**Kick-off: moving-gantry CNC router for sheet goods**

Our dealers sell to joiners, sign makers and panel shops. They need a router that takes a full sheet, and that one fitter can set up and later repair with hand tools and catalogue spares. We plan 150 a year.

**Work**
- Cut all round a 1500 x 3000 mm sheet; machine work up to 250 mm high; reach down to the table with short cutters.
- Vacuum hold-down in four zones, each shut off by itself, plus M8 clamps. The table bears 300 kg spread out and is 600 to 800 mm above the floor.
- 5.5 kW at 18,000 rpm, ER32 collets, cutters up to 1 kg, side load up to 500 N.
- 30 m/min along and across, 8 m/min up and down.
- Cut parts true to 0.3 mm over a full sheet.

**Site**
- Indoors, 10 to 35 °C, wood dust, no cooling water.
- Floor area at most 4.4 x 2.6 m, wherever the moving parts stand.
- At most 1600 kg, for the dealers' fork trucks.

**Connections**
- The control cabinet, fed with 400 V three-phase, is a project of its own. It stands at the front left and plugs in there with one power and one signal plug, size 24 B.
- The customer's vacuum pump has a hose for a 63 mm tail; dust extraction has a 100 mm hose.

**Safety**
- EN 60204-1, with an emergency stop at the front. The cutter must not drop when power fails. The dealer guards the area round the machine.

**Cost**
- Factory cost 17,000 euros, without cabinet and pump.

We have a fabrication and machining hall with a paint line. Outside suppliers cast, forge, mould, extrude, cut gears, heat-treat and make electronics, so no process is ruled out beforehand.

**Design reasoning**

**What the sheet and the cut demand**

A 12.7 mm cutter going round the sheet needs 1513 x 3013 mm. I allow 1540 x 3080 between buffers; switches 10 mm before each end leave 1520 x 3060.

The load cases are:
- 500 N sideways at the cutter, with the carriage in mid-beam (bending) and at its end (one drive takes nearly all);
- both gantry drives starting or braking at their peak, 2 x 3.4 kN, or 1.1 kN a leg;
- 1681 kg of machine, load and cutter on only the four corner feet, with gantry and carriage over one of them: (1356/4 + 220/2 + 105) x 9.81 = 5.4 kN there.

I estimate the moving masses at 325 kg for the whole gantry, 105 kg for carriage and slide, and 33 kg for the slide.

**Main choices**

| Question | Chosen | Rejected, and why |
|---|---|---|
| Bed | Welded tube | Cast iron: side beams with 15 mm walls weigh 503 kg against 230, which takes 1380 kg to 1653; patterns also cost too much at 150 a year |
| Long axes | Helical rack | A 40 x 40 ball screw, 3.1 m long, fixed at one end and supported at the other, whirls at about 1.9e8 x 34/3100² = 670 rpm; 30 m/min needs 750 |
| Reduction | 5:1 belt | Direct: 3.5 N m/0.0159 m = 220 N, under the cut. Planetary gearheads work, but three cost more than belts and pulleys |
| Gantry drive | A motor on each side | One motor and a cross shaft: (990 - 500)/325 = 1.5 m/s² |
| Z motor | Behind the carriage, by belt | In line, its 185 mm on the top plate at 1735 would pass the hood's 1853 top |

**A beam that resists twist**

The cut acts up to 490 mm below the beam's middle, so torsion matters as much as bending. A 160 x 280 x 6 tube spans 1930 mm between upright centres. At 500 N it bends 500 x 1930³/(48 x 210,000 x 2.32e7) = 0.015 mm, and its twist adds 0.014 mm at the table. A 160 square tube would twist 2.3 times as much and has no room for rails 215 mm apart.

The beam's underside is 350 mm above the table. The guard hangs lower and leaves 290 mm for work. The uprights are welded boxes outside the table.

**Force on each axis**

The rack motors give 3.5 N m at 1500 rpm. The pinion moves 100 mm a turn, so that is 30 m/min.

| Axis | Available at full speed | Needed |
|---|---|---|
| Gantry, each side | 3.5 x 5/0.0159 x 0.9 = 990 N | 478 N with the carriage at that end; the rest gives 2.4 m/s² before friction |
| Carriage | 990 N | 500 N; the rest gives 4.7 m/s² |
| Slide | 3.8 x 2π/0.01 x 0.9 = 2150 N | 34 kg and 500 N: 834 N |

The Z screw has a 10 mm lead and turns at 800 rpm for 8 m/min. It can run back under load, so its motor has a 4 N m brake, good for about 2500 N.

At a stall each pinion sees 3.4 kN. It overhangs its bearings, and the nearer 6204 takes about 5.7 kN, belt pull included, of its 6.55 kN static rating.

Size 25 rails guide gantry and carriage, and size 20 rails the slide. The slide's blocks are 180 mm apart with the cutter well below: the lower pair takes 500 x 605/180 = 1.7 kN.

**A table the machine can true**

Twenty tiles, 25 mm thick, lie in four lanes between three T-slot strips. Each lane has five plugged ports, its own pipe and a ball valve at the front. The machine skims its own tiles by up to 2 mm: strips and borders lie 3 mm lower and the tile screws' heads 6 mm. The strips' wings lie under the tiles, which take a clamp's pull.

**Materials and processes at 150 a year**

| Family | Material | Process, and what it asks |
|---|---|---|
| Bed, beam | S235 tube | Saw, weld, stress relieve; tapped walls are mostly 6 mm |
| Rail and rack seats | S235 flat | Weld on, then mill; at least 3 mm of stock |
| Uprights | S235 plate | Laser, weld, relieve, mill the joints |
| Covers, panels, trays | DC01, mostly 2 mm | Laser, fold, weld; powder coat |
| Trim | Stainless 430 | Laser; taped on |
| Saddles, carriage, slide | 6061-T6 | Mill plate or bar; anodise the saddles |
| T-slot strips | 6063-T6 | Extrude: 1350 m a year carries a die |
| Tiles, borders | Phenolic laminate | Rout |
| Pinion shafts | 42CrMo4 | Turn, hob, induction harden, grind |
| Vacuum pipes | PVC | Saw, solvent weld |
| Windows; skirts | PC; soft PVC | Rout |

Each pair of rail seats is milled in one set-up, with a rib for the rail to lie against. That replaces shimming over 3.5 m. The right-hand ties, which have no tapped holes, each get an 8 mm vent hole: welded shut, one could burst in the stress-relief furnace. One rack-drive design serves three places.

Motors, guides, racks, air-cooled spindle, belts, valves and switches are catalogue parts, so dealers can stock them.

**Leads, hoses and oil**

All leads from the cabinet come in at two sockets on the left. Twelve run through a chain beside the bed, within the gantry's width. Seven go on behind the beam with an oil line. The spindle lead reaches the slide through an arched conduit. Both chains bend at 100 mm radius, only 7.7 diameters of the 13 mm spindle lead, so it must be a chain-grade type.

Dust leaves through a brush shoe and a stretch hose inside the guard. A hand pump oils all twelve blocks and the ball nut; the racks are greased by brush.

**Assembly and service**

1. Weld, relieve, mill, coat and level the bed; fit Y rails and racks.
2. Hang the pipes and lay the table.
3. Run on the saddles, bolt on the uprights and lower the beam. Only its left end is dowelled; the right is tightened where the rails put it. Fit the X rails and rack, then the two gantry drives.
4. Run on the carriage, fit its drive and build the Z unit. The fixed bearing's block is tightened with the nut run up to it, which lines it up. The top plate has a round hole for one dowel and a slot for the other: with two round holes 220 mm apart, some would need fitting by hand.
5. Fit spindle, leads and covers; skim the tiles.

A rear hatch opens to the X and Z drives. The brush ring hangs by magnets and pulls off for a cutter change.

**Check against the brief**

The buyer's answer on spares, the costing, the rest of the accuracy sum and the racks' accuracy class hold up the model's release; a trial of the cutter's lower limit holds up the first cut.

| Target | Verdict |
|---|---|
| Round a full sheet | Met: 1520 x 3060 between switches, if the sheet lies within 3 mm of the table's middle line |
| Work 250 high; down to the table | Met: 290 under the guard; the collet nut reaches table level |
| Four zones, M8 clamps | Met: four lanes with a valve each; the T-slots' 10 mm throat takes M8 |
| 300 kg; table height | Met: one cross member bearing it all sags 0.2 mm, and a tile's share of 150 N bends it with under 1 MPa; 715 mm |
| 5.5 kW, 18,000 rpm, ER32, no cooling water | Met by the bought air-cooled spindle |
| 500 N, 1 kg cutter, speeds | Speeds met; drives carry 500 N by the forces above; the bought spindle's bearings are to be tested with both |
| 0.3 mm accuracy | To be tested. At 35 °C the steel racks are 3000 x 12e-6 x 15 = 0.54 mm longer over a sheet, so the control, in the cabinet's project, must correct both long axes from a temperature sensor on the bed's left tie. Each kelvin between tie and racks still leaves 3000 x 12e-6 = 0.04 mm. With one kelvin, beam 0.03, bed sag up to 0.07 and rack play 0.07, that makes 0.21; slide, guides, the racks' pitch error and the tiles' bending between cross members come on top. Before release these must be worked out, and an accuracy class set for the racks, which have none yet |
| Floor area | Met: 3.96 x 2.33 m, with the guard 0.28 m beyond the table's front |
| 1600 kg | Met by estimate, 1380 kg; weigh the first |
| Dust, 10 to 35 °C | To be tested; blocks have wipers, and the screw's lower bearing floats |
| Cabinet, pump and dust connections | Met: two size 24 B sockets at the front left, a 63 mm tail and a 100 mm spigot |
| Slide holds without power | Met: the brake holds about 2500 N, and slide and cutter weigh 334 N |
| EN 60204-1 | To be tested; stop button and earth bonding are provided |
| One fitter, hand tools, catalogue spares | Missed for some spares: the tiles and pinion shafts are spares of our own, and the ball screw's ends are machined to our drawing. Does the buyer accept them from our stock? The rest is to be tested on the first machine |
| 17,000 euros | Open: not costed yet, which must be done before release; tube bed, belt stages and the shared drive serve it |

Trade-offs, of which I accept the first two:
- Tile screws bear on the laminate without washers.
- Two leads have no grip at the gantry chain's tray.
- With a long cutter, the tool meets the table before the slide meets its buffers. That is the price of reaching down with a short one. It could shatter there, so this stays open: the cabinet's project must make the control set the slide's lower limit from the length taken at the tool sensor, and start no job without taking it anew: cutters are changed by hand, which the control can't see. The fitter tries this before the first cut.

design.py (build123d, millimetres) builds the pieces and their assembly, and ends with product, the parts list, where each made piece names the folder of its shop programs. Its other words: bodies: what moves as one, the first standing still; joins: how the copies of a body hold; joints: a tree, each at 0 in the pose drawn; stops: copies that meet at the end of a range; couples: gears, screws, belts and cables; cables: drawn only; order: each copy with the way it comes from, and how far; show: about six seconds of the product at work; carries: the load of its use; yearly: how many are made in a year; spec: the ratings, loads, sizes and flows of such a product; drives: what moves each axis; tools: tool points with their payload. Part 1 of 6:

FILE: design.py
"""Moving-gantry CNC router, 1500 x 3000 mm, with a four-zone vacuum table.

x runs along the bed from the valve end, left is +y, z is up. The machine's own axes are
Y (gantry, along x), X (carriage, along y) and Z (slide). The control cabinet is a unit of
its own: the leads end at the two sockets on the left of the bed.
"""

import math
from collections import defaultdict
from contextlib import contextmanager
from itertools import pairwise, zip_longest
from typing import NamedTuple

from build123d import *


X, Y, Z = Vector(1, 0, 0), Vector(0, 1, 0), Vector(0, 0, 1)
SIDES = (1, -1)  # left, right
SHEET = 2  # covers and panels
BRACKET = 3
PLATE = 20  # aluminium tooling plate
STOCK = 3  # at least, on seats and joint faces, which are milled after welding
JOINT_PLATE = 20  # steel, as cut
DATUM, Y_DATUM = 3.5, 19  # high, wide: ribs on the seats, which the rails and racks lie against
SEAT_BAR = 22
SEAT = SEAT_BAR - STOCK - DATUM

# Screws: ISO 261 pitch, ISO 273 clearance, counterbores, heads and sockets. All in metal are set with medium thread locker
PITCH = {3: 0.5, 4: 0.7, 5: 0.8, 6: 1, 8: 1.25, 10: 1.5, 12: 1, 20: 2.5}  # M12 x 1: proximity switches
CLEARANCE = {3: 3.4, 4: 4.5, 5: 5.5, 6: 6.6, 8: 9, 10: 11, 20: 22}
COUNTERBORE = {4: 8, 5: 10, 6: 11, 8: 15, 10: 18}
CAP_HEAD = {3: (5.5, 2.5), 4: (7, 3), 5: (8.5, 4), 6: (10, 5), 8: (13, 6), 10: (16, 8)}  # ISO 4762: across, key
BUTTON_HEAD = {4: (7.6, 2.2, 2.5), 5: (9.5, 2.75, 3), 6: (10.5, 3.3, 4)}  # ISO 7380: across, high, key
SUNK_HEAD = 2.24  # ISO 10642, times the thread
WASHER, WASHER_THICK = (8.4, 16), 1.6  # ISO 7089, M8
DOWEL, DOWEL_LENGTH, DOWEL_SLIP = 8, 24, 8.03  # ISO 2338 m6: pressed into one piece, and a slip fit in the other


class Tube(NamedTuple):
    wide: float
    high: float
    wall: float

    @property
    def radius(self):
        return 2 * self.wall


class Guide(NamedTuple):
    """A profile rail with its square block, ISO 12090."""

    rail_wide: float
    rail_high: float
    screw: int
    sink: float
    wide: float
    high: float
    long: float
    body: float
    gap: float
    across: float
    along: float
    thread: float


class Axle(NamedTuple):
    """A ball bearing."""

    bore: float
    outside: float
    wide: float
    inner_ring: float
    corner: float


class Tee(NamedTuple):
    """A reducing tee, ISO 727: its two pipes, and how far from its middle they stop."""

    run: float
    branch: float
    stop: float
    rise: float


# Bed
TABLE_TOP, TABLE_THICK, TABLE_LENGTH = 715, 25, 3680
FRAME_TOP = TABLE_TOP - TABLE_THICK
BED_FRONT, BED_LENGTH, BED_SIDE = 20, 3640, 820
BED_REAR, BED_MID = BED_FRONT + BED_LENGTH, BED_FRONT + BED_LENGTH / 2
WALL = 6  # of the tubes that are tapped M6
MAIN_TUBE = Tube(200, 150, WALL)
LEG_TUBE = Tube(200, 200, 5)
CROSS_TUBE = Tube(80, 100, WALL)
SIDE_TIE = Tube(80, 80, WALL)
CROSS_TIE = Tube(120, 80, 4)
END_CAP = 4
BED_INSIDE = BED_SIDE - MAIN_TUBE.wide
FRAME_UNDER = FRAME_TOP - MAIN_TUBE.high
MAIN_Y, MAIN_Z = BED_SIDE - MAIN_TUBE.wide / 2, FRAME_TOP - MAIN_TUBE.high / 2
LEG_PITCH = (BED_LENGTH - LEG_TUBE.wide) / 2
LEG_X = [BED_MID + k * LEG_PITCH for k in (-1, 0, 1)]
BAY_X = [BED_MID + k * LEG_PITCH / 2 for k in (-1, 1)]
BAY = LEG_PITCH - LEG_TUBE.wide
TIE_Z = 190
TIE_TOP = TIE_Z + SIDE_TIE.high / 2
FOOT_PLATE = (220, 255, 12)
FOOT_NUT = (50, 50, 20)  # welded on the foot plate, inside the leg
FOOT_Y, FOOT_Z = 737, 10
PAD, PAD_THICK, PAD_SOCKET = 120, 8, (16, 4)  # the levelling stud turns in its pad
LEVELLING_STUD, STUD_THREAD, STUD_HEXAGON, STUD_NUT = 20, (9, 70), (13, 12), (30, 10)  # from, to; flats, high
LEG_WINDOW, LEG_WINDOW_Z = (140, 80, 12), 75  # in the rear of each leg, for the spanners on stud and lock nut

# Panels and nose
PANEL_RECESS, PANEL_GAP = 15, 2
SIDE_PANEL_FLANGE, END_PANEL_FLANGE = 30, 24
PANEL_Z = (TIE_TOP + FRAME_UNDER) / 2
PANEL_HIGH = FRAME_UNDER - TIE_TOP - 2 * PANEL_GAP
TAB = (30, 6, 260)  # welded behind the panels' ends
TAB_SCREW_PITCH = 220
TRIM_HIGH, TRIM_THICK, TRIM_Z, TRIM_INSET = 90, 1, 285, 28
NOSE_SIDE = 810
NOSE = [(BED_FRONT - 1, FRAME_TOP - 1), (-20, FRAME_TOP - 1), (-90, 660), (BED_FRONT - 2, 530)]  # x, z
NOSE_LUG = [(BED_FRONT, 575), (BED_FRONT, 675), (-25, 675), (-25, 615)]
NOSE_LUG_THICK = 6
NOSE_SCREW_AT = [(-8, 658), (-3, 615)]
STOP_BUTTON_Y, STOP_BUTTON_HOLE, STOP_BUTTON_STROKE = 760, 22.5, 4  # IEC 60947-5-1 D22

# Table. Once levelled, the machine skims its own tiles flat, by up to 2: strips, borders, plugs and screws lie lower than that
BELOW_TILES, TILE_SCREW_SINK = 3, 12
STRIP_HIGH = TABLE_THICK - BELOW_TILES
SLOT_PITCH, SLOT_STRIP, EDGE_STRIP, EDGE_ROUND = 390, 30, 50, 2
T_SLOT = (10, 6, 17, 7)  # DIN 650, for M8: throat, its depth, room, its depth
T_SLOT_FLOOR, T_SLOT_ENTRY, T_SLOT_ENTRY_X = 5, 22, 110  # the entry takes a DIN 508 nut, 15 square, down to the floor of the slot's room
WING, REBATE = (10, 6), (10.5, 6.2)  # the strip's wings lie under the tiles, which take a clamp's pull
SLOT_Y = [k * SLOT_PITCH for k in (-1, 0, 1)]
LANE_Y = [k * SLOT_PITCH for k in (-1.5, -0.5, 0.5, 1.5)]
FIELD_FRONT, TILE_PITCH, TILES, TILE_GAP = 110, 600, 5, 0.4
FIELD_REAR = FIELD_FRONT + TILES * TILE_PITCH
FIELD_SIDE = 2 * SLOT_PITCH - SLOT_STRIP / 2
TILE_WIDE = SLOT_PITCH - SLOT_STRIP
TILE_X = [FIELD_FRONT + k * TILE_PITCH for k in range(TILES)]
CROSS_X = [x + TILE_PITCH for x in TILE_X]
GRID, GROOVE, GRID_ROWS, GRID_COLUMNS = 50, 6, 7, 11  # the user lays foam cord of 8 round the work, which squeezes it by a quarter
PORT_X = 9 * GRID
PORT_RECESS, PORT_BORE, PLUG_RIB, PLUG_PRESS, RUBBER_PRESS = 44, 32.2, 1.5, 0.15, 0.3
TILE_SCREW_X, TILE_SCREW_Y = 25, 130
BORDER_SCREW_X = 50
TOOL_SENSOR_AT, TOOL_SENSOR, TOOL_SENSOR_HIGH = (75, 520), 40, 18  # let into the front border, clear of a full sheet and level with the tiles
LEAD_HOLE, LEAD_DROP_X = 16, 110

# Vacuum valves with their knobs
VALVE_PITCH, VALVE_X, VALVE_Z = 260, 115, 425
VALVE_Y = [k * VALVE_PITCH for k in (-1.5, -0.5, 0.5, 1.5)]
VALVE_REACH, VALVE_SOCKET, VALVE_BALL, VALVE_STEM, VALVE_SQUARE = 62, 24, 52, 14, 9
VALVE_FLANGE, VALVE_SCREW_PITCH = (60, 8), 44  # screwed to the front panel under the knob
KNOB, KNOB_POINT, KNOB_THICK, KNOB_GAP, KNOB_CROSS = 76, 72, 24, 3, (56, 8)
HEADER, HEADER_WALL, HEADER_LENGTH = 63, 4, 1020
LANE_PIPE, LANE_WALL, LANE_STUB = 50, 5, 90
NIPPLE, NIPPLE_WALL, RISER, RISER_WALL = 40, 3, 32, 3
SOCKET_PLAY, TEE_WALL, PIPE_CAP, CLIP_BAND, CLIP_WIDE, CLIP_TAB = 0.2, 4.5, 25, 5, 20, 14
LANE_TEE, HEADER_TEE = Tee(LANE_PIPE, RISER, 20, 26), Tee(HEADER, NIPPLE, 25, 33)
RISER_X = [x + PORT_X for x in TILE_X]
LANE_START, LANE_END = RISER_X[0] - LANE_TEE.stop - LANE_STUB, RISER_X[-1] + LANE_TEE.stop + LANE_STUB
HEADER_Z = TIE_TOP + CLIP_BAND + HEADER / 2
LANE_Z = FRAME_TOP - CROSS_TUBE.high - CLIP_BAND - LANE_PIPE / 2
HEADER_CLIP_Y, ELBOW_R, HOSE_TAIL = 470, 38, 70
RISER_FOOT, RISER_TOP = LANE_Z + LANE_TEE.rise, FRAME_TOP + 10
NIPPLE_FOOT, NIPPLE_TOP = HEADER_Z + HEADER_TEE.rise, VALVE_Z - VALVE_REACH + VALVE_SOCKET

# Guides
HG25 = Guide(23, 22, 6, 9, 48, 40, 84, 58, 5.5, 35, 35, 8)
HG20 = Guide(20, 17.5, 5, 8.5, 44, 30, 77.5, 50.5, 4.6, 32, 36, 6)
RAIL_PITCH, GUIDE_PLAY = 60, 0.05
Y_SEAT_HIGH, Y_SEAT_Z, Y_RAIL_Z, Y_RAIL_LENGTH, Y_BLOCKS = 80, 615, 628, 3520, 120
Y_SEAT_FACE = BED_SIDE + SEAT

# Racks and pinions: module 1.5, helical, 100 mm a turn
MODULE, PINION_TEETH, TOOTH_PITCH, PRESSURE_ANGLE, BACKLASH = 1.5, 20, 5, 20, 0.07
HELIX = math.acos(math.pi * MODULE / TOOTH_PITCH)
PINION_R = PINION_TEETH * TOOTH_PITCH / (2 * math.pi)
RACK, RACK_SCREW_PITCH, RACK_SCREW_DOWN, RACK_SINK = 17, 125, 7, 7
Y_RACK_LENGTH, X_RACK_LENGTH = 3500, 1750
Y_RACK_BACK = Y_RAIL_Z - HG25.rail_wide / 2 - Y_DATUM
RACK_TO_AXLE = RACK - MODULE + PINION_R
RACK_SEAT_BAR, RACK_SEAT_WIDE, RACK_SEAT_LONG = 16, 30, 1940  # on the beam
RACK_SEAT = RACK_SEAT_BAR - STOCK - DATUM

# Rack drive, the same on all three; heights from the face that it stands on
B6204, B6202, B7203 = Axle(20, 47, 14, 28.8, 1), Axle(15, 35, 11, 21.4, 0.6), Axle(17, 40, 12, 24.4, 0.6)
KM4, KM3 = (20, 26, 32, 6), (17, 24, 28, 5)  # DIN 981 shaft nuts, pitch 1: thread, face, across, high
RACK_DROP = HG25.high + PLATE
PINION_FOOT, PINION_WIDE, PINION_SHOULDER, SHOULDER_FILLET = -58, 17, 26, 0.8  # the teeth are cut on the shaft; the shoulder is under their root, so the hob runs out
BEARING_LOW, BEARING_TOP = -37, 24  # the outer rings are shimmed to no end play, here and on Z; the shims are left out
PINION_THREAD, THREAD_RELIEF = (23.5, 31), (18.4, 2)  # from, to; across, wide
HOUSING_SLEEVE, HOUSING_NECK, HOUSING_FLANGE, HOUSING_FLANGE_THICK, HOUSING_LIP, LIP_BORE = 56, 66, 110, 10, 3, 41
HOUSING_HOLE, HOUSING_SCREWS, MESH_SLOT, MESH_ADJUST = 64, 64, 9, 4
BEARING_CAP_THICK, BEARING_CAP_CIRCLE = 3, 56
BEARING_SPACER, SCREW_SPACER = (20.2, 26), (17.2, 22)  # bore, across
SHAFT, SET_SCREW, PULLEY_SEAT, LEAD_IN = 14, 4, 18, 0.5
SLIP, SEAT_PRESS, BORE_PRESS = 0.02, 0.01, 0.02  # sliding seats H7, journals k5, tight seats N7
KEY_SMALL, KEY_LARGE = (5, 20, 3), (6, 22, 3.5)  # DIN 6885 A: section, length, depth in the shaft
BUSH, BUSH_LONG, BUSH_TAPER, BUSH_SCREW, WHEEL_HOLES = 47.5, 25.4, 4, (9.5, 16), 26  # taper-lock bush 1210
BELT_PITCH, BELT_BACK, PITCH_LINE = 5, 1.14, 0.57  # HTD 5M
MOTOR_TEETH, WHEEL_TEETH, BELT_WIDE, BELT_SPAN = 18, 90, 25, 127  # belt 550 long
PULLEY_FOOT, PULLEY_WIDE, PULLEY_FLANGE = 33, 28, 1
PILLAR, PILLAR_FLATS, PILLAR_STUD, PILLAR_SPREAD = 65, 17, 14, (110, 90)
MOTOR_PLATE, BELT_ADJUST = (136, 120, 8), 8
MOTOR, MOTOR_FLANGE, MOTOR_PILOT, MOTOR_HOLES, MOTOR_SHAFT_OUT = 86, 10, 73, 69.6, 37  # NEMA 34
MOTOR_LENGTH, BRAKE_MOTOR_LENGTH, ENCODER = 178, 185, 22

# Gantry, as it stands; u runs along x from its middle
GANTRY_X = 1905
SADDLE_IN = Y_SEAT_FACE + HG25.high
SADDLE_OUT = SADDLE_IN + PLATE
Y_PINION_Z = Y_RACK_BACK - RACK_TO_AXLE
SHIELD_HALF, SHIELD_FOOT, SHIELD_CHAMFER, SHOULDER, SHIELD_TOP = 215, 565, 45, 755, 915
FRONT_LEAN, REAR_LEAN = 30, 18
COVER_IN, COVER_OUT, COVER_TOP_OUT = SADDLE_IN + 2, 1163, 1085
BOX_HALF, BOX_FOOT, BOX_NOTCH, BOX_NOTCH_DEEP = 126, 470, (-114, -86), 148
UPRIGHT_OUT, UPRIGHT_FOOT, UPRIGHT_SKIN_FOOT, UPRIGHT_INSET = 1035, 770, 790, 3
UPRIGHT_THICK = 14.5  # the joint plates, once milled
UPRIGHT_SKIN = 8
VENT, VENT_PITCH = (70, 6), 16  # slots too narrow for a finger
UPRIGHT_Y = (SADDLE_OUT + UPRIGHT_OUT) / 2
BEAM_TUBE = Tube(160, 280, WALL)
BEAM_FRONT, BEAM_UNDER = 1890, TABLE_TOP + 350
BEAM_REAR, BEAM_TOP = BEAM_FRONT + BEAM_TUBE.wide, BEAM_UNDER + BEAM_TUBE.high
BEAM_X, BEAM_Z = BEAM_FRONT + BEAM_TUBE.wide / 2, BEAM_UNDER + BEAM_TUBE.high / 2
UPRIGHT_TOP = BEAM_UNDER - 2 * UPRIGHT_THICK
BEAM_PAD, UPRIGHT_FLANGE = 120, 172
BEAM_BOLT_SPREAD, BEAM_DOWEL_PITCH, KEY_HOLE = (96, 80), 84, 12  # the bolts go in through the beam's open ends, and a straight key through plugged holes in its top
UPRIGHT_FLANGE_X, CABLE_WAY_X, CABLE_WAY = 1941, 1960, 50
BEAM_OUTLET = (430, 1160)  # y, z
X_SEAT_HIGH, X_RAIL_SPREAD, X_BLOCKS = 40, 215, 130
X_SEAT_FACE = BEAM_FRONT - SEAT
X_RAIL_Z = [BEAM_Z + k * X_RAIL_SPREAD / 2 for k in (-1, 1)]

# Stops and switches. The buffers are polyurethane, 90 Shore A: a squeeze of 30% takes a drive's whole force and the speed of its axis
Y_STOP, Y_STOP_ROUND, Y_BUFFER, Y_BUFFER_AT = (30, 70, 60), 10, (30, 35, 8), (52, 625)  # buffer: across, long, stud; at: from the seat, z
X_STOP, X_STOP_ROUND, X_BUFFER, X_STOP_Y = (40, 40, 50), 5, (30, 30, 8), 1010
STRIKER, STRIKER_X = (30, 380, 30), 1938
Z_BUFFER, Z_BUFFER_AT = (20, 30, 6), (-12, 41)
DOG, DOG_SCREWS, SWITCH, SWITCH_LENGTH, SWITCH_GAP = (50, 20, 15), 28, 12, 70, 2.5
Y_SWITCH_AT, X_SWITCH_AT, Z_SWITCH_AT = (-170, 669), (1910, 110), (108, 1620)
HOME_MARGIN = 10  # Y and X have a dog at each end, as limits; home is the front right corner, across the table from the stop button

# Carriage, as it stands; v runs along y from its middle
HEAD_Y = -40
CARRIAGE_BACK = X_SEAT_FACE - HG25.high
CARRIAGE_FRONT = CARRIAGE_BACK - PLATE
CARRIAGE_FOOT, CARRIAGE_TOP, CARRIAGE_STEP = 1045, 1715, 1350
GUARD_HALF, GUARD_FRONT, GUARD_FOOT, GUARD_TOP = 182, 1325, 1005, 1360
HOOD_HALF, HOOD_FRONT, HOOD_REAR, HOOD_FOOT, HOOD_BROW, HOOD_TOP = 160, 1758, 2128, 1366, 1735, 1853
HOOD_FRONT_CHAMFER, HOOD_REAR_CHAMFER = (45, 40), (105, 52)
HEAD_HALF = HOOD_HALF - SHEET
SEAM_ROOM, DECK_TAPER, TOP_PLATE_TAPER = 2, 80, 20  # deck and top plate narrow toward the hood's welded corners, where its sides can't spring
DECK_TOP = BEAM_TOP + RACK_SEAT + RACK_DROP
DECK_UNDER, DECK_REAR, DECK_NOTCH, LEADS_V = DECK_TOP - PLATE, HOOD_REAR - SHEET - 1, 20, 132  # the deck closes the hood from below
HATCH, HATCH_OPENING, HATCH_Z, HATCH_SCREW_PITCH = (280, 380), (250, 320), 1605, 350  # to the X and Z drives and the board
SCREW_PAD, PAD_SCREW_PITCH = (134, 25, 6), 116  # gives sheet a thread
X_PINION_X, X_PINION_V = 1990, 50
BRACE_V, BRACE_THICK, BRACE_FOOT, BRACE_HEAD = 147, 12, 200, 110
TOP_PLATE_FRONT, TOP_PLATE_REAR, MOTOR_WINDOW = 1763, 1955, (98, 96)
TOP_PLATE_TOP = CARRIAGE_TOP + PLATE
Z_RAIL_V, Z_RAIL_LENGTH, Z_RAIL_Z, RISER_BAR, RISER_SHOULDER = 75, 660, 1380, (25, 30), 3
RISER_DOWEL_Z, DOWEL_SLOT = 4.5 * RAIL_PITCH, (12, 8.04)  # each way from the riser's middle; long, wide: its flanks are a slip fit on an ISO 2338 pin
RISER_FACE = CARRIAGE_FRONT - RISER_BAR[0]
SLIDE_BACK = RISER_FACE - HG20.high
SLIDE_FRONT = SLIDE_BACK - PLATE
ADAPTER_FRONT = SLIDE_FRONT - PLATE

# Z drive: ball screw 25 x 10 with a DIN 69051 flanged nut
BALL_SCREW, BALL_LEAD, SCREW_X = 25, 10, CARRIAGE_FRONT - 27
NUT, NUT_LONG, NUT_FLANGE, NUT_FLATS, NUT_FLANGE_THICK, NUT_CIRCLE = 40, 85, 62, 48, 12, 51
Z_BLOCK_HALF, Z_BLOCK_FRONT, Z_BLOCK_DOWEL_V = 51, SCREW_X - 25, 42
FIXED_BLOCK_HIGH, FIXED_BORE = 30, 34
FIXED_BLOCK_GAP = 0.5  # to the carriage plate: room to line the fixed bearing up with the nut
STEADY_BLOCK_HIGH, STEADY_TOP, STEADY_BORE, STEADY_FLOAT, STEADY_SCREW_DOWN = 35, 1185, 29, 2, 24
NUT_HOUSING_HIGH, NUT_HOUSING_TOP, NUT_HOUSING_SCREW_Z, NUT_HOUSING_SPREAD = 70, 1545, 1503, (66, 28)
Z_TEETH, Z_BELT_WIDE, Z_BELT_SPAN, Z_PULLEY_FOOT, Z_PULLEY_WIDE = 24, 20, 100, 1747, 24  # belt 320 long
Z_MOTOR_X, Z_PULLEY_HUB = SCREW_X + Z_BELT_SPAN, 14

# Slide and spindle, as they stand
SLIDE_HALF, SLIDE_FOOT, SLIDE_TOP, Z_BLOCK_Z = 100, 1095, 1590, (1365, 1545)
SLIDE_TAPER = (10, 80)  # its foot clears the saddles
ADAPTER_HALF, ADAPTER_SCREW_V, ADAPTER_SCREW_Z, ADAPTER_DOWEL_Z = 95, 80, (1120, 1245, 1365), 1185
SPINDLE, SPINDLE_FOOT, SPINDLE_TOP, COWL_HIGH = (130, 120), 1050, 1405, 45
SPINDLE_X = ADAPTER_FRONT - SPINDLE[0] / 2
SPINDLE_NOSE, NOSE_LONG, SPINDLE_SHAFT = 100, 38, 45
SPINDLE_SCREW_V, SPINDLE_SCREW_Z = 40, (1090, 1230, 1370)
TERMINAL_BOX, TERMINAL_Z, PLUG_X = (55, 80, 70), 1355, 1555
COLLET_NUT, COLLET_NUT_LONG, COLLET_THREAD, COLLET, COLLET_LONG = 50, 22.5, 40, 33, 40  # ER32, DIN 6499 B, M40 x 1.5
NUT_FACE, CUTTER, CUTTER_OUT = 975, 12.7, 45
TOOL_TIP = NUT_FACE - CUTTER_OUT

# Guard, dust extraction and conduit
WINDOW, WINDOW_Z, WINDOW_X, PANE_LAP, PANE_THICK, PANE_SCREW_PITCH = (205, 215), 1185, 1488, 18, 5, 120
GUARD_SLOTS = [(1498, 45), (SPINDLE_X - SPINDLE[0] / 2 - 6, 64), (ADAPTER_FRONT - 20, 120)]  # front, half: for conduit arm, spindle and slide
SKIRT_THICK, SKIRT_FOOT, SKIRT_TOP, SKIRT_REAR = 2, 760, 1035, 1785
SKIRT_CUT = (110, 185)  # follows the upright's lean
CLAMP_STRIP, CLAMP_Z, CLAMP_PITCH = (330, 20, 4), 1021, 140
DUCT, DUCT_X, DUCT_V, SPIGOT_LONG, CUFF = 100, 1540, -105, 76, 30
SHOE_SPIGOT_LONG, SHOE_SPIGOT_PILOT, INNER_CUFF = 55, 10, 25
HOSE_RIB, HOSE_WALL, HOSE_RIB_PITCH = 4.5, 1.5, 16
HOSE_END, HOSE_END_RISE, HOSE_END_V = (1835, 1600), 20, -232
SHOE_THICK, SHOE_RIM, BRUSH_R, BRUSH_THICK, BRUSH_GROOVE = 15, 7, (66, 57), 6, 6
BRUSH_RING, BRUSH_TIP, MAGNET, MAGNET_POCKET = 12, NUT_FACE - 30, (12, 3), 12.1  # the ring pulls off by hand for a change of cutter
MAGNET_ASIDE, MAGNET_BEHIND = 45, 61
DUCT_OFF = Vector(DUCT_X - SPINDLE_X, DUCT_V)  # the shoe's spigot stands plumb under the guard's
CONDUIT, CONDUIT_THREAD, CONDUIT_SLEEVE, CONDUIT_X, CONDUIT_TOP = 45, 40, 215, (1985, 1545), 2220
CONDUIT_ARM_HALF, CONDUIT_ARM_THICK = 42, 6

Y_CHAIN, X_CHAIN, CHAIN_HIGH, CHAIN_SIDE, CHAIN_R, CHAIN_LINK, END_LINKS = 128, 76, 40, 6, 100, 50, 2
Y_CHAIN_Y, Y_TRAY_Z, Y_TRAY_WIDE, Y_TRAY_WALLS, CHAIN_PLAY = 962, 160, 210, (65, 32), 1
Y_TRAY_FLOOR, Y_HANGER_THICK = Y_TRAY_Z + BRACKET, 4
Y_CHAIN_FIXED_X, Y_CHAIN_BEND_X, Y_CHAIN_MOVING_U = 1680, 2790, -45
X_HANGER_HIGH, X_TRAY_WIDE, X_TRAY_END = 40, 82, 500
X_CHAIN_X = BEAM_REAR + STOCK + CHAIN_PLAY + X_CHAIN / 2  # clear of the beam's raw back
X_TRAY_Z = DECK_UNDER - X_HANGER_HIGH - 2 * CHAIN_R - CHAIN_HIGH
X_CHAIN_FIXED_Y, X_CHAIN_BEND_Y, X_CHAIN_MOVING_V, X_HANGER, X_HANGER_SCREW_X = 160, -535, 85, (2033, 2123), 2044
Y_CHAIN_TOP, X_CHAIN_TOP = (floor + 2 * CHAIN_R + CHAIN_HIGH for floor in (Y_TRAY_FLOOR, X_TRAY_Z))
LUG_THICK, LUG_LONG = 1, 26
LOCK_WASHER, LOCK_TEETH = (6.4, 11, 0.7), 8  # DIN 6797 A, on the earth screws; the metal under each lug is masked
EARTH_GRIP = LUG_THICK + LOCK_WASHER[2]
SOCKET_X, SOCKET_Z, SOCKET_PANEL = 330, (205, 270), (160, 145, 60)
SOCKET_FLANGE, SOCKET_BODY, SOCKET_HOLES = (140, 43), (112, 35), (130, 32)  # size 24 B bulkhead housing
BOARD, BOARD_ROUND, BOARD_HOLES, BOARD_STANDOFF = (80, 60, 1.6), 3, (70, 50), 10
BOARD_PLUGS = {"trunk": (0, -19), "home 1": (-22, 19), "home 2": (0, 19), "brake": (22, 19)}
GANTRY_BOARD_AT, HEAD_BOARD_AT = (150, 705), (95, 1505)

# Central lubrication: a hand pump behind the beam feeds a metering distributor on each saddle, the carriage and the slide. The racks are greased by brush
OIL_PUMP, OIL_PUMP_AT, OIL_PUMP_FLANGE, OIL_PUMP_SCREW_PITCH = (70, 90, 35), (800, 1180), (126, 4), 108  # at: y, z
OIL_TANK, OIL_PUMP_OUTLET_X, OIL_STROKE = (64, 70), 25, 20
OILER, OILER_GALLERY, OIL_PITCH, OIL_NIPPLE = (14, 12), 3, 12, (8, 9)  # high, thick; gallery under and screws over the middle; across, long
OIL_OFF = OILER[1] / 2  # of the lines and the blocks' fittings, from their plate
SADDLE_OILER_Z, SADDLE_OIL_U, CARRIAGE_OILER_Z, SLIDE_OILER_Z = 690, 80, 1448, 1581
OIL_NOTCH, OIL_HOLE, BLOCK_FITTING, NUT_FITTING = (48, 12, 8), 24, 12, (6, 5, 9, 12)  # fitting: thread, its length, flats, long
CONDUIT_OIL_V, OIL_UP_THE_HOOD = -11, [(1965, 1515), (1965, 1750), (CONDUIT_X[0], 1800)]  # x, z

# Leads: diameter and jacket by kind, and how they lie side by side
BEND = 3.3  # radius, in diameters
JACKET = {"power": (8, "#d9661f rubber"), "encoder": (6, "#5b4a8a rubber"), "signals": (8, "grey rubber"), "earth": (5, "green rubber"), "spindle": (13, "black rubber"),
          "button": (6, "grey rubber"), "oil": (4, "#d8c98a plastic")}
SENSOR_LEAD = 4
IN_Y_CHAIN = ["gantry signals", "right Y encoder", "head signals", "X encoder", "Z encoder", "right Y power", "earth", "Z power", "X power", "spindle", "left Y power", "left Y encoder"]
IN_X_CHAIN, X_LEAD_GAP = ["oil", "Z power", "X power", "Z encoder", "head signals", "X encoder", "earth", "spindle"], 0.6
IN_BUNDLE = {"right Y encoder": (-12, -12), "head signals": (0, -12), "X encoder": (12, -12), "right Y home": (-19, -6), "right Y power": (-12, 0), "Z encoder": (0, 0),
             "earth": (12, 0), "Z power": (-12, 12), "X power": (-1, 12), "spindle": (11, 11), "oil": (19, -6)}
GROMMET_LIP, SIGNAL_HOLE = 2, 24
GROMMETS = {"Small grommet": (LEAD_HOLE, WALL), "Signal grommet": (SIGNAL_HOLE, WALL), "Tray grommet": (SIGNAL_HOLE, BRACKET), "Beam grommet": (CABLE_WAY, WALL),
            "Upright grommet": (CABLE_WAY, 2 * UPRIGHT_THICK + WALL)}  # hole, wall
LEG_LEADS_X, LEG_LEADS_OFF, LEG_CLIP_Z = 180, 6, (200, 400)

# Travel from the place as drawn, buffer to buffer: 3080, 1540 and 370. Between the switches the cutter goes round a sheet of 1500 x 3000,
# and on the lower buffers the collet nut is level with the table and the tool sensor, so the shortest cutter reaches both
Y_FACES = (BED_FRONT + Y_STOP[0] + Y_BUFFER[1], BED_REAR - Y_STOP[0] - Y_BUFFER[1])
Y_RANGE = (Y_FACES[0] - GANTRY_X + SHIELD_HALF, Y_FACES[1] - GANTRY_X - SHIELD_HALF)
X_REACH = X_STOP_Y - X_STOP[1] / 2 - STRIKER[1] / 2 - X_BUFFER[1]
X_RANGE = (-X_REACH - HEAD_Y, X_REACH - HEAD_Y)
Z_RANGE = (STEADY_TOP + Z_BUFFER[1] - NUT_HOUSING_TOP + NUT_HOUSING_HIGH, CARRIAGE_TOP - FIXED_BLOCK_HIGH - Z_BUFFER[1] - NUT_HOUSING_TOP)


# ---------------------------------------------------------------- Holes, screws and features


class Holes(NamedTuple):
    """Like holes: their mouths and the way into the metal. kind: drill, tap, ream or bore."""

    kind: str
    d: float
    spots: list
    way: Vector
    depth: float
    through: bool = True
    head: float = 0  # diameter of a counterbore or, with no sink, of a countersink
    sink: float = 0

    @property
    def drill(self):
        return round(self.d - PITCH[self.d], 1) if self.kind == "tap" else round(self.d - 0.2, 1) if self.kind == "ream" else self.d

    @property
    def drilled(self):
        """Depth of the full diameter of the drill."""
        return self.depth + (0 if self.through else 3 * PITCH[self.d] if self.kind == "tap" else 1 if self.kind == "ream" else 0)


class Screws(NamedTuple):
    """Like screws: where they enter what they hold, the way they point, and how far it is to their thread."""

    kind: str
    m: int
    length: int
    spots: list
    way: Vector
    grip: float
    sink: float = 0
    washer: bool = False

    def clear(self, start=0, depth=None):
        spots = [p + self.way * start for p in self.spots]
        head = round(SUNK_HEAD * self.m, 1) if self.kind == "Countersunk" else COUNTERBORE[self.m] if self.sink else 0
        return Holes("drill", CLEARANCE[self.m], spots, self.way, depth or self.grip - start, True, 0 if start else head, 0 if start else self.sink)

    def tapped(self, wall=None):
        inside = self.length + self.sink - self.grip - self.washer * WASHER_THICK
        return Holes("tap", self.m, [p + self.way * self.grip for p in self.spots], self.way, wall or math.ceil(inside + 2 * PITCH[self.m]), bool(wall))

    def moved(self, place):
        return self._replace(spots=[point(place, p) for p in self.spots], way=heading(place, self.way))

    def on(self, side):
        """Drawn on the left: the same on that side."""
        return self._replace(spots=[across(p, side) for p in self.spots], way=across(self.way, side))


class Dowels(NamedTuple):
    """Like pins: their middles, in the face of the joint, and the way they point out of the piece that they are pressed into."""

    spots: list
    way: Vector

    def tight(self, wall=None):
        return Holes("ream", DOWEL, self.spots, -self.way, wall or DOWEL_LENGTH / 2 + 1, bool(wall))

    def slip(self, wall=None):
        return Holes("ream", DOWEL_SLIP, self.spots, self.way, wall or DOWEL_LENGTH / 2 + 1, bool(wall), DOWEL + 2 * LEAD_IN)

    def on(self, side):
        return Dowels([across(p, side) for p in self.spots], across(self.way, side))


def point(place, p):
    return (place * Location(Vector(p))).position


def heading(place, way):
    return point(place, way) - place.position


def across(p, side):
    return Vector(p.X, side * p.Y, p.Z)


def frame(origin, z=Z, x=None):
    return Plane(origin, x_dir=x, z_dir=z).location


def row(middle, pitch, count):
    return [middle + (k - (count - 1) / 2) * pitch for k in range(count)]


def corners(a, b=None):
    return [(i * a / 2, k * (b or a) / 2) for i in (-1, 1) for k in (-1, 1)]


def slope(angle):
    return math.tan(math.radians(angle))


def round_solid(outline):
    """A solid of revolution about z from points (r, z)."""
    return Solid.revolve(Face(Wire.make_polygon([(r, 0, z) for r, z in outline])), 360, Axis.Z)


def cutter(holes):
    """What one hole takes away, from its mouth along +z."""
    r = holes.d / 2
    mouth = [(r, 0)]
    if holes.sink:
        mouth = [(holes.head / 2, 0), (holes.head / 2, holes.sink), (r, holes.sink)]
    elif holes.head:
        mouth = [(holes.head / 2, 0), (r, holes.head / 2 - r)]
    floor = [(0, holes.depth)]
    if holes.kind in ("tap", "ream") and not holes.through:
        core = holes.drill / 2
        floor = [(core, holes.depth), (core, holes.drilled), (0, holes.drilled + core / slope(59))]
    return round_solid([(0, 0), *mouth, (r, holes.depth), *floor])


def drill(piece, place, *patterns):
    """Last feature of a piece that stands at place: those holes of the patterns that fall in it. They stay listed in its holes."""
    box, back, found = piece.part.bounding_box(), place.inverse(), []
    for holes in patterns:
        way = heading(back, holes.way)
        spots = [point(back, p) for p in holes.spots]
        spots = [p for p in spots if all(lo < v < hi for lo, v, hi in zip(box.min, p + way / 2, box.max))]
        if spots:
            found.append(holes._replace(spots=spots, way=way))
            tool = cutter(holes)
            add([tool.moved(frame(p, way)) for p in spots], mode=Mode.SUBTRACT)
    piece.part.holes = found


def seat(d, spot, way, depth):
    """A bored seat with its lead-in."""
    return Holes("bore", d, [spot], way, depth, False, d + 2 * LEAD_IN)


def mirrored(left):
    """The right-hand piece."""
    with BuildPart() as piece:
        mirror(left, about=Plane.XZ)
    piece.part.holes = [h._replace(spots=[across(p, -1) for p in h.spots], way=across(h.way, -1)) for h in getattr(left, "holes", [])]
    return piece.part


def hollow_section(tube, length, plane):
    """A length of rectangular tube about its middle."""
    with BuildSketch(plane) as section:
        RectangleRounded(tube.wide, tube.high, tube.radius)
        RectangleRounded(tube.wide - 2 * tube.wall, tube.high - 2 * tube.wall, tube.radius - tube.wall, mode=Mode.SUBTRACT)
    extrude(section.sketch, amount=length / 2, both=True)


def pipe(d, wall, length, plane=Plane.XY):
    with BuildSketch(plane) as section:
        Circle(d / 2)
        Circle(d / 2 - wall, mode=Mode.SUBTRACT)
    extrude(section.sketch, amount=length)


def turn(outline, mode=Mode.ADD):
    """Revolves points (r, z) about z."""
    with BuildSketch(Plane.XZ) as half:
        Polygon(*outline, align=None)
    revolve(half.sketch, Axis.Z, mode=mode)


def block(x, y, z, mode=Mode.ADD):
    """A box between pairs of limits."""
    with Locations((min(x), min(y), min(z))):
        Box(abs(x[1] - x[0]), abs(y[1] - y[0]), abs(z[1] - z[0]), align=Align.MIN, mode=mode)


def rod(d, start, way, length, mode=Mode.ADD):
    with Locations(frame(start, way)):
        Cylinder(d / 2, length, align=(Align.CENTER, Align.CENTER, Align.MIN), mode=mode)


def hexagon(flats, low, high, mode=Mode.ADD):
    with BuildSketch(Plane.XY.offset(low)) as section:
        RegularPolygon(flats / 2, 6, major_radius=False)
    extrude(section.sketch, amount=high - low, mode=mode)


def fold(plane, path, spans, thick=SHEET):
    """Sheet folded along a path in the plane, metal on its left, inside radii of one thickness.
    spans: from where to where it reaches along the plane's normal; one pair, or one for each point."""
    points = [Vector(p) for p in path]
    spans = spans if isinstance(spans, list) else [spans] * len(points)
    ways = [(b - a).normalized() for a, b in pairwise(points)]
    turns = [0, *(round(math.degrees(math.atan2(a.cross(b).Z, a.dot(b))), 9) for a, b in pairwise(ways)), 0]
    radii = [2 * thick if angle > 0 else -thick for angle in turns]
    setback = [abs(radius * slope(angle / 2)) for radius, angle in zip(radii, turns)]
    strips = []
    for k, way in enumerate(ways):
        a, b, left = points[k] + way * setback[k], points[k + 1] - way * setback[k + 1], Z.cross(way)
        end = [b + Z * v for v in spans[k + 1]]
        strips.append(Solid.extrude(Face(Wire.make_polygon([a + Z * spans[k][0], *end, a + Z * spans[k][1]])), left * thick))
        if angle := turns[k + 1]:
            section = Face(Wire.make_polygon([*end, end[1] + left * thick, end[0] + left * thick]))
            strips.append(Solid.revolve(section, abs(angle), Axis(b + left * radii[k + 1], Z * math.copysign(1, angle))))
    add([strip.moved(plane.location) for strip in strips])


def round_about(*circles):
    """The face inside a band that is drawn tight round circles (centre, radius), given anticlockwise."""
    circles = [(Vector(centre), radius) for centre, radius in circles]
    pairs = list(zip(circles, circles[1:] + circles[:1]))
    leave = [math.atan2((b - a).Y, (b - a).X) - math.acos((r - s) / (b - a).length) for (a, r), (b, s) in pairs]
    edges = []
    for k, ((a, r), (b, s)) in enumerate(pairs):
        sweep = (leave[k] - leave[k - 1]) % math.tau
        out = [Vector(math.cos(t), math.sin(t)) for t in (leave[k] - sweep, leave[k] - sweep / 2, leave[k])]
        edges += [Edge.make_three_point_arc(*(a + v * r for v in out)), Edge.make_line(a + out[2] * r, b + out[2] * s)]
    return Face(Wire(edges))


def shifted(points, dx, dy):
    return [(a - dx, b - dy) for a, b in points]


def front_edge(z, inset=0):
    """u of the leaning front of upright and cover."""
    return -SHIELD_HALF + (z - SHOULDER) * slope(FRONT_LEAN) + inset / math.cos(math.radians(FRONT_LEAN))


def rear_edge(z, inset=0):
    return SHIELD_HALF - (z - SHOULDER) * slope(REAR_LEAN) - inset / math.cos(math.radians(REAR_LEAN))


def pulley_radius(teeth):
    return teeth * BELT_PITCH / (2 * math.pi) - PITCH_LINE


def rail_holes(length):
    return row(0, RAIL_PITCH, int((length - 20) // RAIL_PITCH) + 1)


def jacket(name):
    return JACKET.get(name.split()[-1], (SENSOR_LEAD, "black rubber"))


def in_chain(chain, name, gap):
    """How far a lead lies from the middle of its chain."""
    widths = [jacket(lead)[0] + gap for lead in chain]
    return sum(widths[:chain.index(name)]) + widths[chain.index(name)] / 2 - sum(widths) / 2


def head(x, v, z):
    """A point of the carriage or the slide."""
    return Vector(x, HEAD_Y + v, z)


def gantry(u, y, z):
    return Vector(GANTRY_X + u, y, z)


# ---------------------------------------------------------------- Where the pieces stand

ORIGIN = Location()
SIDE_BEAM_AT = Pos(BED_MID, MAIN_Y, MAIN_Z)
END_BEAM_AT = [Pos(x, 0, MAIN_Z) for x in (LEG_X[0], LEG_X[-1])]
CROSS_AT = [Pos(x, 0, FRAME_TOP - CROSS_TUBE.high / 2) for x in CROSS_X]
LEFT_TIE_AT = [Pos(x, BED_SIDE - SIDE_TIE.wide / 2, TIE_Z) for x in BAY_X]
CROSS_TIE_AT = [Pos(x, 0, TIE_Z) for x in row(BED_MID, (BED_LENGTH - CROSS_TIE.wide) / 2, 3)]
Y_SEAT_AT = [Location((BED_MID, s * BED_SIDE, Y_SEAT_Z), (0, 0, 90 - s * 90)) for s in SIDES]
LEG_AT = [Pos(x, s * MAIN_Y, (FRAME_UNDER + FOOT_Z + FOOT_PLATE[2]) / 2) for s in SIDES for x in LEG_X]
VALVE_AT = [frame((VALVE_X, y, VALVE_Z), -X, -Y) for y in VALVE_Y]
SIDE_PANEL_AT = [Location((x, s * (BED_SIDE - PANEL_RECESS), PANEL_Z), (0, 0, 90 + s * 90)) for s in SIDES for x in BAY_X]
FRONT_PANEL_AT = Location((BED_FRONT + PANEL_RECESS, 0, PANEL_Z), (0, 0, -90))
REAR_PANEL_AT = Location((BED_REAR - PANEL_RECESS, 0, PANEL_Z), (0, 0, 90))
PANELS = [*((at, BAY) for at in SIDE_PANEL_AT), (FRONT_PANEL_AT, 2 * BED_INSIDE), (REAR_PANEL_AT, 2 * BED_INSIDE)]
NOSE_AT = Pos(BED_FRONT, 0, FRAME_TOP)
NOSE_END_AT = [Pos(BED_FRONT, s * (NOSE_SIDE + SHEET / 2), FRAME_TOP) for s in SIDES]
NOSE_LUG_AT = [Pos(BED_FRONT, s * (NOSE_SIDE - NOSE_LUG_THICK / 2), FRAME_TOP) for s in SIDES]
NOSE_BROW = [Vector(x, STOP_BUTTON_Y, z) for x, z in NOSE[1:3]]
STOP_BUTTON_AT = frame((NOSE_BROW[0] + NOSE_BROW[1]) / 2, Y.cross(NOSE_BROW[1] - NOSE_BROW[0]), Y)
TILE_AT = [Pos(x, y, FRAME_TOP) for y in LANE_Y for x in TILE_X]
FRONT_BORDER_AT, REAR_BORDER_AT = Pos(0, 0, FRAME_TOP), Pos(FIELD_REAR, 0, FRAME_TOP)
SLOT_STRIP_AT = [Pos(FIELD_FRONT, y, FRAME_TOP) for y in SLOT_Y]
EDGE_STRIP_AT = [Pos(BED_MID, s * (FIELD_SIDE + EDGE_STRIP / 2), FRAME_TOP + STRIP_HIGH / 2) for s in SIDES]
Y_STOP_AT = [frame((x, s * Y_SEAT_FACE, Y_BUFFER_AT[1]), Z * s * e, X * e) for s in SIDES for e, x in ((1, BED_FRONT + Y_STOP[0] / 2), (-1, BED_REAR - Y_STOP[0] / 2))]
Y_TRAY_AT = [Pos(x, BED_SIDE, Y_TRAY_Z) for x in BAY_X]
SOCKET_PANEL_AT = Pos(SOCKET_X, BED_SIDE + Y_TRAY_WIDE / 2, Y_TRAY_FLOOR)
SOCKET_AT = [frame((SOCKET_X, SOCKET_PANEL_AT.position.Y, z), -X, Y) for z in SOCKET_Z]

SADDLE_AT = Pos(GANTRY_X, SADDLE_IN, SHIELD_FOOT)
UPRIGHT_PLATE_AT = [Pos(GANTRY_X, s * (SADDLE_OUT + UPRIGHT_THICK / 2), UPRIGHT_FOOT) for s in SIDES]
UPRIGHT_FLANGE_AT = [Pos(UPRIGHT_FLANGE_X, s * UPRIGHT_Y, UPRIGHT_TOP) for s in SIDES]
BEAM_PAD_AT = [Pos(CABLE_WAY_X, s * UPRIGHT_Y, BEAM_UNDER - UPRIGHT_THICK) for s in SIDES]
BEAM_AT = Pos(BEAM_X, 0, BEAM_Z)
BEAM_CAP_AT = [Location((BEAM_X, s * (UPRIGHT_OUT - END_CAP / 2), BEAM_Z), (0, 0, 90 - s * 90)) for s in SIDES]
CAP_PAD_SPREAD = BEAM_TUBE.high - 2 * BEAM_TUBE.wall - SCREW_PAD[1]
X_SEAT_AT = [Pos(BEAM_FRONT, 0, z) for z in X_RAIL_Z]
OIL_PUMP_PLACE = Pos(BEAM_REAR, *OIL_PUMP_AT)
COVER_AT = Pos(GANTRY_X, COVER_IN, SHIELD_FOOT)
X_STOP_AT = [Location((STRIKER_X, s * X_STOP_Y, BEAM_TOP), (0, 0, 90 - s * 90)) for s in SIDES]
X_TRAY_AT = Pos(BEAM_REAR, 0, X_TRAY_Z)
Y_HANGER_AT = Pos(GANTRY_X, SADDLE_IN, Y_CHAIN_TOP)

CARRIAGE_AT = Pos(head(CARRIAGE_FRONT, 0, CARRIAGE_FOOT))
DECK_AT = Pos(head(CARRIAGE_BACK, 0, DECK_UNDER))
BRACE_AT = [Pos(head(CARRIAGE_BACK, s * BRACE_V, DECK_TOP)) for s in SIDES]
TOP_PLATE_AT = Pos(head(SCREW_X, 0, CARRIAGE_TOP))
STRIKER_AT = Pos(head(STRIKER_X, 0, DECK_UNDER - STRIKER[2] / 2))
RISER_BAR_AT = [Location(head(RISER_FACE, s * Z_RAIL_V, Z_RAIL_Z), (90 - s * 90, 0, 0)) for s in SIDES]
STEADY_AT = Pos(head(SCREW_X, 0, STEADY_TOP))
X_HANGER_AT = Pos(head(X_HANGER[0], 0, DECK_UNDER))
HATCH_AT = frame(head(HOOD_REAR, 0, HATCH_Z), X, Y)
HOOD_AT = Pos(head(HOOD_FRONT, 0, HOOD_FOOT))
GUARD_AT = Pos(head(GUARD_FRONT, 0, GUARD_FOOT))
GUARD_FACES = [frame(head(GUARD_FRONT, 0, 0), X, Y), *(frame(head(WINDOW_X, s * GUARD_HALF, 0), -Y * s, X * s) for s in SIDES)]  # z inward, y up
SKIRT_FACES = [GUARD_FACES[0], *(frame(head((GUARD_FRONT + SKIRT_REAR) / 2, s * GUARD_HALF, 0), -Y * s, X * s) for s in SIDES)]
HOSE_WAY = Vector(math.cos(math.radians(HOSE_END_RISE)), 0, math.sin(math.radians(HOSE_END_RISE)))
HOSE_HOLDER_AT = frame(head(HOSE_END[0], HOSE_END_V, HOSE_END[1]), HOSE_WAY, Y)
HOLDER_WALL, HOLDER_SCREW_Z = -HOSE_END_V - HOOD_HALF - SCREW_PAD[2], 28
HOSE_FOOT = head(DUCT_X, DUCT_V, GUARD_TOP + 7)

SLIDE_AT = Pos(head(SLIDE_FRONT, 0, SLIDE_FOOT))
ADAPTER_AT = Pos(head(ADAPTER_FRONT, 0, SPINDLE_FOOT))
NUT_AT = Pos(head(SCREW_X, 0, NUT_HOUSING_TOP))
SPINDLE_AT = Pos(head(SPINDLE_X, 0, SPINDLE_FOOT))
CONDUIT_ARM_AT = Pos(head(CONDUIT_X[1], 0, SLIDE_TOP))
BRUSH_RING_AT = SPINDLE_AT * Pos(0, 0, -SHOE_THICK)
MAGNET_AT = [point(BRUSH_RING_AT, p) for p in (*(DUCT_OFF / 2 + Z.cross(DUCT_OFF).normalized() * s * MAGNET_ASIDE for s in SIDES), -DUCT_OFF.normalized() * MAGNET_BEHIND)]
NUT_FITTING_AT = NUT_AT * frame((-NUT_FLATS / 2, 0, NUT_FLANGE_THICK / 2), -X, Y)

# Rails, dogs and chain ends: x along them, z away from the face they lie on
Y_RAIL_AT = [frame((BED_MID, s * Y_SEAT_FACE, Y_RAIL_Z), Y * s, X) for s in SIDES]
X_RAIL_AT = [frame((X_SEAT_FACE, 0, z), -X, Y) for z in X_RAIL_Z]
Z_RAIL_AT = [frame(head(RISER_FACE, s * Z_RAIL_V, Z_RAIL_Z), -X, Z) for s in SIDES]
Y_BLOCK_AT = [[frame(gantry(e * Y_BLOCKS, s * Y_SEAT_FACE, Y_RAIL_Z), Y * s, -X * e) for e in (-1, 1)] for s in SIDES]
X_BLOCK_AT = [frame(head(X_SEAT_FACE, e * X_BLOCKS, z), -X, -Y * e) for z in X_RAIL_Z for e in (-1, 1)]
Z_BLOCK_AT = [frame(head(RISER_FACE, s * Z_RAIL_V, z), -X, Z * e) for s in SIDES for e, z in zip((1, -1), Z_BLOCK_Z)]

Y_DOG_AT = [[frame(gantry(Y_SWITCH_AT[0] + end + e * (DOG[0] / 2 - HOME_MARGIN), s * BED_SIDE, Y_SWITCH_AT[1]), Y * s, X) for e, end in zip((-1, 1), Y_RANGE)] for s in SIDES]
X_DOG_AT = [frame((X_SWITCH_AT[0], X_SWITCH_AT[1] + e * (X_REACH + DOG[0] / 2 - HOME_MARGIN), BEAM_TOP), Z, Y) for e in (-1, 1)]
Z_DOG_AT = frame(head(SLIDE_FRONT + PLATE / 2, SLIDE_HALF, Z_SWITCH_AT[1] - Z_RANGE[1] + HOME_MARGIN - DOG[0] / 2), Y, Z)
Y_CHAIN_ENDS = [frame((Y_CHAIN_FIXED_X, Y_CHAIN_Y, Y_TRAY_FLOOR), Z, X), frame(gantry(Y_CHAIN_MOVING_U, Y_CHAIN_Y, Y_CHAIN_TOP), -Z, X)]
X_CHAIN_ENDS = [frame((X_CHAIN_X, X_CHAIN_FIXED_Y, X_TRAY_Z), Z, -Y), frame(head(X_CHAIN_X, X_CHAIN_MOVING_V, X_CHAIN_TOP), -Z, -Y)]
Y_BEND_AT = frame((Y_CHAIN_BEND_X, Y_CHAIN_Y, Y_TRAY_FLOOR), Z, X)
X_BEND_AT = frame((X_CHAIN_X, X_CHAIN_BEND_Y, X_TRAY_Z), Z, -Y)
EARTH_AT = [frame((520, BED_SIDE + BRACKET, 190), Y, -X), *(frame(gantry(-140, SADDLE_OUT, z), Y, X) for z in (705, 735)),
            frame(head(1890, 45, DECK_TOP), Z, Y)]  # bed, gantry in and out, carriage; the lug's barrel toward +x
BED_SENSOR_AT = frame((620, BED_SIDE + BRACKET, TIE_Z), Y, Z)  # for temperature; a ring like the earth lugs, its barrel up
BOARD_AT = [frame(gantry(GANTRY_BOARD_AT[0], SADDLE_OUT, GANTRY_BOARD_AT[1]), Y, X), frame(head(CARRIAGE_BACK, *HEAD_BOARD_AT), X, Z)]

# Oil distributors, each with the number of its outlets: x along them, z away from their plate, the outlets down
SADDLE_OILERS = [(frame(gantry(0, s * SADDLE_IN, SADDLE_OILER_Z), -Y * s, X * s), 2) for s in SIDES]
CARRIAGE_OILER = (frame(head(CARRIAGE_BACK, 0, CARRIAGE_OILER_Z), X, Y), 4)
SLIDE_OILER = (frame(head(SLIDE_FRONT, 0, SLIDE_OILER_Z), -X, -Y), 5)

# Switches: the sensing face at the origin, the lead toward +z
Y_SWITCHES = [frame(gantry(Y_SWITCH_AT[0], s * (BED_SIDE + DOG[2] + SWITCH_GAP), Y_SWITCH_AT[1]), Y * s) for s in SIDES]
X_SWITCH = frame(head(*X_SWITCH_AT, BEAM_TOP + DOG[2] + SWITCH_GAP))
Z_SWITCH = frame(head(SLIDE_BACK + SWITCH_GAP, *Z_SWITCH_AT), X, Z)

# Rack drives: z along the pinion's shaft; y toward the rack (MESH) or the motor (BELT)
Y_MESH = [frame(gantry(0, s * SADDLE_OUT, Y_PINION_Z), Y * s, -X * s) for s in SIDES]
X_MESH = frame(head(X_PINION_X, X_PINION_V, DECK_TOP), Z, Y)
X_BELT = frame(X_MESH.position, Z, -X)
Y_RACK_AT = [frame((BED_MID, s * Y_SEAT_FACE, Y_RACK_BACK), Y * s, -X * s) for s in SIDES]
X_RACK_AT = frame((X_PINION_X - RACK_TO_AXLE, X_PINION_V, BEAM_TOP + RACK_SEAT), Z, Y)
RACK_SEAT_AT = X_RACK_AT * Pos(-X_PINION_V, 0, 0)
Z_MOTOR_PLATE_AT = frame(head(Z_MOTOR_X, 0, TOP_PLATE_TOP), Z, -Y)


# ---------------------------------------------------------------- Screw patterns


def rail_screws(guide, place, length, screw, riser=0):
    spots = [Vector(x, 0, guide.rail_high) for x in rail_holes(length)]
    return Screws("Cap", guide.screw, screw, spots, -Z, guide.rail_high + riser, guide.sink).moved(place)


def block_screws(guide, places):
    spots = [point(at, (a, b, guide.high + PLATE)) for at in places for a, b in corners(guide.along, guide.across)]
    return Screws("Cap", guide.screw, 20, spots, heading(places[0], -Z), PLATE, guide.screw + 0.5)


def rack_screws(place, length, screw=20):
    spots = [Vector(x, -RACK_SCREW_DOWN, RACK) for x in row(0, RACK_SCREW_PITCH, length // RACK_SCREW_PITCH)]
    return Screws("Cap", 5, screw, spots, -Z, RACK, RACK_SINK).moved(place)


def oiler_screws(place, ways):
    return Screws("Cap", 4, 20, [Vector(a, OILER_GALLERY, OILER[1]) for a in row(0, (ways + 1) * OIL_PITCH, 2)], -Z, OILER[1]).moved(place)


def panel_screws(width):
    return Screws("Button", 6, 10, [Vector(a, 0, b) for a, b in corners(width - TAB[0], TAB_SCREW_PITCH)], Y, SHEET)


def clip_screw(d):
    m, length = (4, 10) if d == HEADER else (6, 12)
    return Screws("Cap", m, length, [Vector(0, d / 2 + CLIP_TAB, -d / 2)], -Z, CLIP_BAND)


def chain_screws(chain, place, length):
    spots = [Vector(CHAIN_LINK / 2 + a, b, BRACKET) for a, b in corners(CHAIN_LINK / 2, chain - 30)]
    return Screws("Button", 4, length, spots, -Z, BRACKET).moved(place)


def board_holes(place):
    return Holes("tap", 3, [point(place, (a, b, 0)) for a, b in corners(*BOARD_HOLES)], heading(place, -Z), 8, False)


def drive_holes(mesh, belt):
    """What a rack drive needs of the plate that it stands on."""
    down = heading(mesh, -Z)
    pillars = [point(belt, (a, BELT_SPAN + b, 0)) for a, b in corners(*PILLAR_SPREAD)]
    return [Holes("drill", HOUSING_HOLE, [mesh.position], down, PLATE), HOUSING_BOLTS.moved(mesh).tapped(PLATE), Holes("tap", 8, pillars, down, PLATE)]


def sunk_in_strip(spots):
    return Screws("Countersunk", 6, 30, [Vector(x, y, FRAME_TOP + STRIP_HIGH) for x, y in spots], -Z, STRIP_HIGH)


TABLE_ROWS = [y + s * TILE_SCREW_Y for y in LANE_Y for s in SIDES]
TILE_SCREWS = Screws("Cap", 6, 20, [Vector(x + dx, y, TABLE_TOP) for x in TILE_X for dx in (TILE_SCREW_X, TILE_PITCH - TILE_SCREW_X) for y in TABLE_ROWS], -Z, TABLE_THICK, TILE_SCREW_SINK)
BORDER_SCREWS = sunk_in_strip([(x, y) for x in (BORDER_SCREW_X, FIELD_REAR + TILE_SCREW_X, TABLE_LENGTH - BORDER_SCREW_X) for y in TABLE_ROWS])
EDGE_SCREWS = sunk_in_strip([(x, s * (FIELD_SIDE + EDGE_STRIP / 2)) for x in row(BED_MID, 580, 7) for s in SIDES])
SLOT_SCREWS = Screws("Button", 5, 12, [Vector(x, y, FRAME_TOP + T_SLOT_FLOOR) for x in (FIELD_FRONT + 35, *(x - 20 for x in CROSS_X)) for y in SLOT_Y], -Z, T_SLOT_FLOOR)
TABLE_TAPS = [TILE_SCREWS, BORDER_SCREWS, EDGE_SCREWS, SLOT_SCREWS]
HEADER_CLIP_AT = [frame((VALVE_X, s * HEADER_CLIP_Y, HEADER_Z), Z, Y) for s in SIDES]
LANE_CLIP_AT = [[frame((x, y, LANE_Z), -Z, X * math.copysign(1, y)) for x in CROSS_X[:-1]] for y in LANE_Y]
VALVE_FACE = VALVE_X - BED_FRONT - PANEL_RECESS - SHEET
VALVE_SCREWS = Screws("Button", 4, 8, [Vector(a, 0, VALVE_FACE + SHEET) for a in row(0, VALVE_SCREW_PITCH, 2)], -Z, SHEET)
NOSE_SCREWS = Screws("Button", 5, 10, [Vector(x, NOSE_SIDE + SHEET, z) for x, z in NOSE_SCREW_AT], -Y, SHEET)
Y_STOP_SCREWS = Screws("Cap", 8, 70, [Vector(0, Y_STOP[1], z) for z in row(0, 40, 2)], -Y, Y_STOP[1], 12)
DOG_SCREW = Screws("Countersunk", 5, 25, [Vector(x, 0, DOG[2]) for x in row(0, DOG_SCREWS, 2)], -Z, DOG[2])
Y_TRAY_SCREWS = Screws("Button", 6, 10, [Vector(x + dx, BED_SIDE + BRACKET, 208) for x in BAY_X for dx in row(0, 380, 4)], -Y, BRACKET)
SOCKET_SCREWS = Screws("Button", 4, 12, [point(at, (a, b, 4)) for at in SOCKET_AT for a, b in corners(*SOCKET_HOLES)], X, 4 + SHEET)
TOOL_SENSOR_FOOT = Vector(*TOOL_SENSOR_AT, TABLE_TOP - TOOL_SENSOR_HIGH)
LEAD_DROP = Vector(LEAD_DROP_X, TOOL_SENSOR_AT[1], FRAME_UNDER)
NOSE_LEAD = Vector(BED_FRONT, TOOL_SENSOR_AT[1], MAIN_Z)
TRAY_LEAD = Vector(SOCKET_X + 120, BED_SIDE + 56, Y_TRAY_Z)

UPRIGHT_BOLTS = Screws("Cap", 10, 25, [gantry(u, SADDLE_IN, z) for z, us in ((795, (-130, 0, 130)), (885, (-80, 15, 110))) for u in us], Y, PLATE, 10.5)
UPRIGHT_DOWELS = Dowels([gantry(u, SADDLE_OUT, 840) for u in (-70, 90)], Y)
BEAM_BOLTS = Screws("Cap", 10, 35, [Vector(CABLE_WAY_X + a, UPRIGHT_Y + b, BEAM_UNDER + BEAM_TUBE.wall) for a, b in corners(*BEAM_BOLT_SPREAD)], -Z, BEAM_TUBE.wall + UPRIGHT_THICK)
KEY_HOLES = Holes("drill", KEY_HOLE, [Vector(p.X, s * p.Y, BEAM_TOP) for s in SIDES for p in BEAM_BOLTS.spots], -Z, BEAM_TUBE.wall)
# Only the left end of the beam is dowelled; the right one is tightened where the rails put it
BEAM_DOWELS = Dowels([Vector(x, UPRIGHT_Y, UPRIGHT_TOP + UPRIGHT_THICK) for x in row(CABLE_WAY_X, BEAM_DOWEL_PITCH, 2)], Z)
BEAM_CAP_SCREWS = Screws("Countersunk", 5, 10, [Vector(BEAM_X + a, UPRIGHT_OUT, BEAM_Z + b) for a, b in corners(PAD_SCREW_PITCH, CAP_PAD_SPREAD)], -Y, END_CAP)
X_RACK_SCREWS = rack_screws(X_RACK_AT, X_RACK_LENGTH, 16)
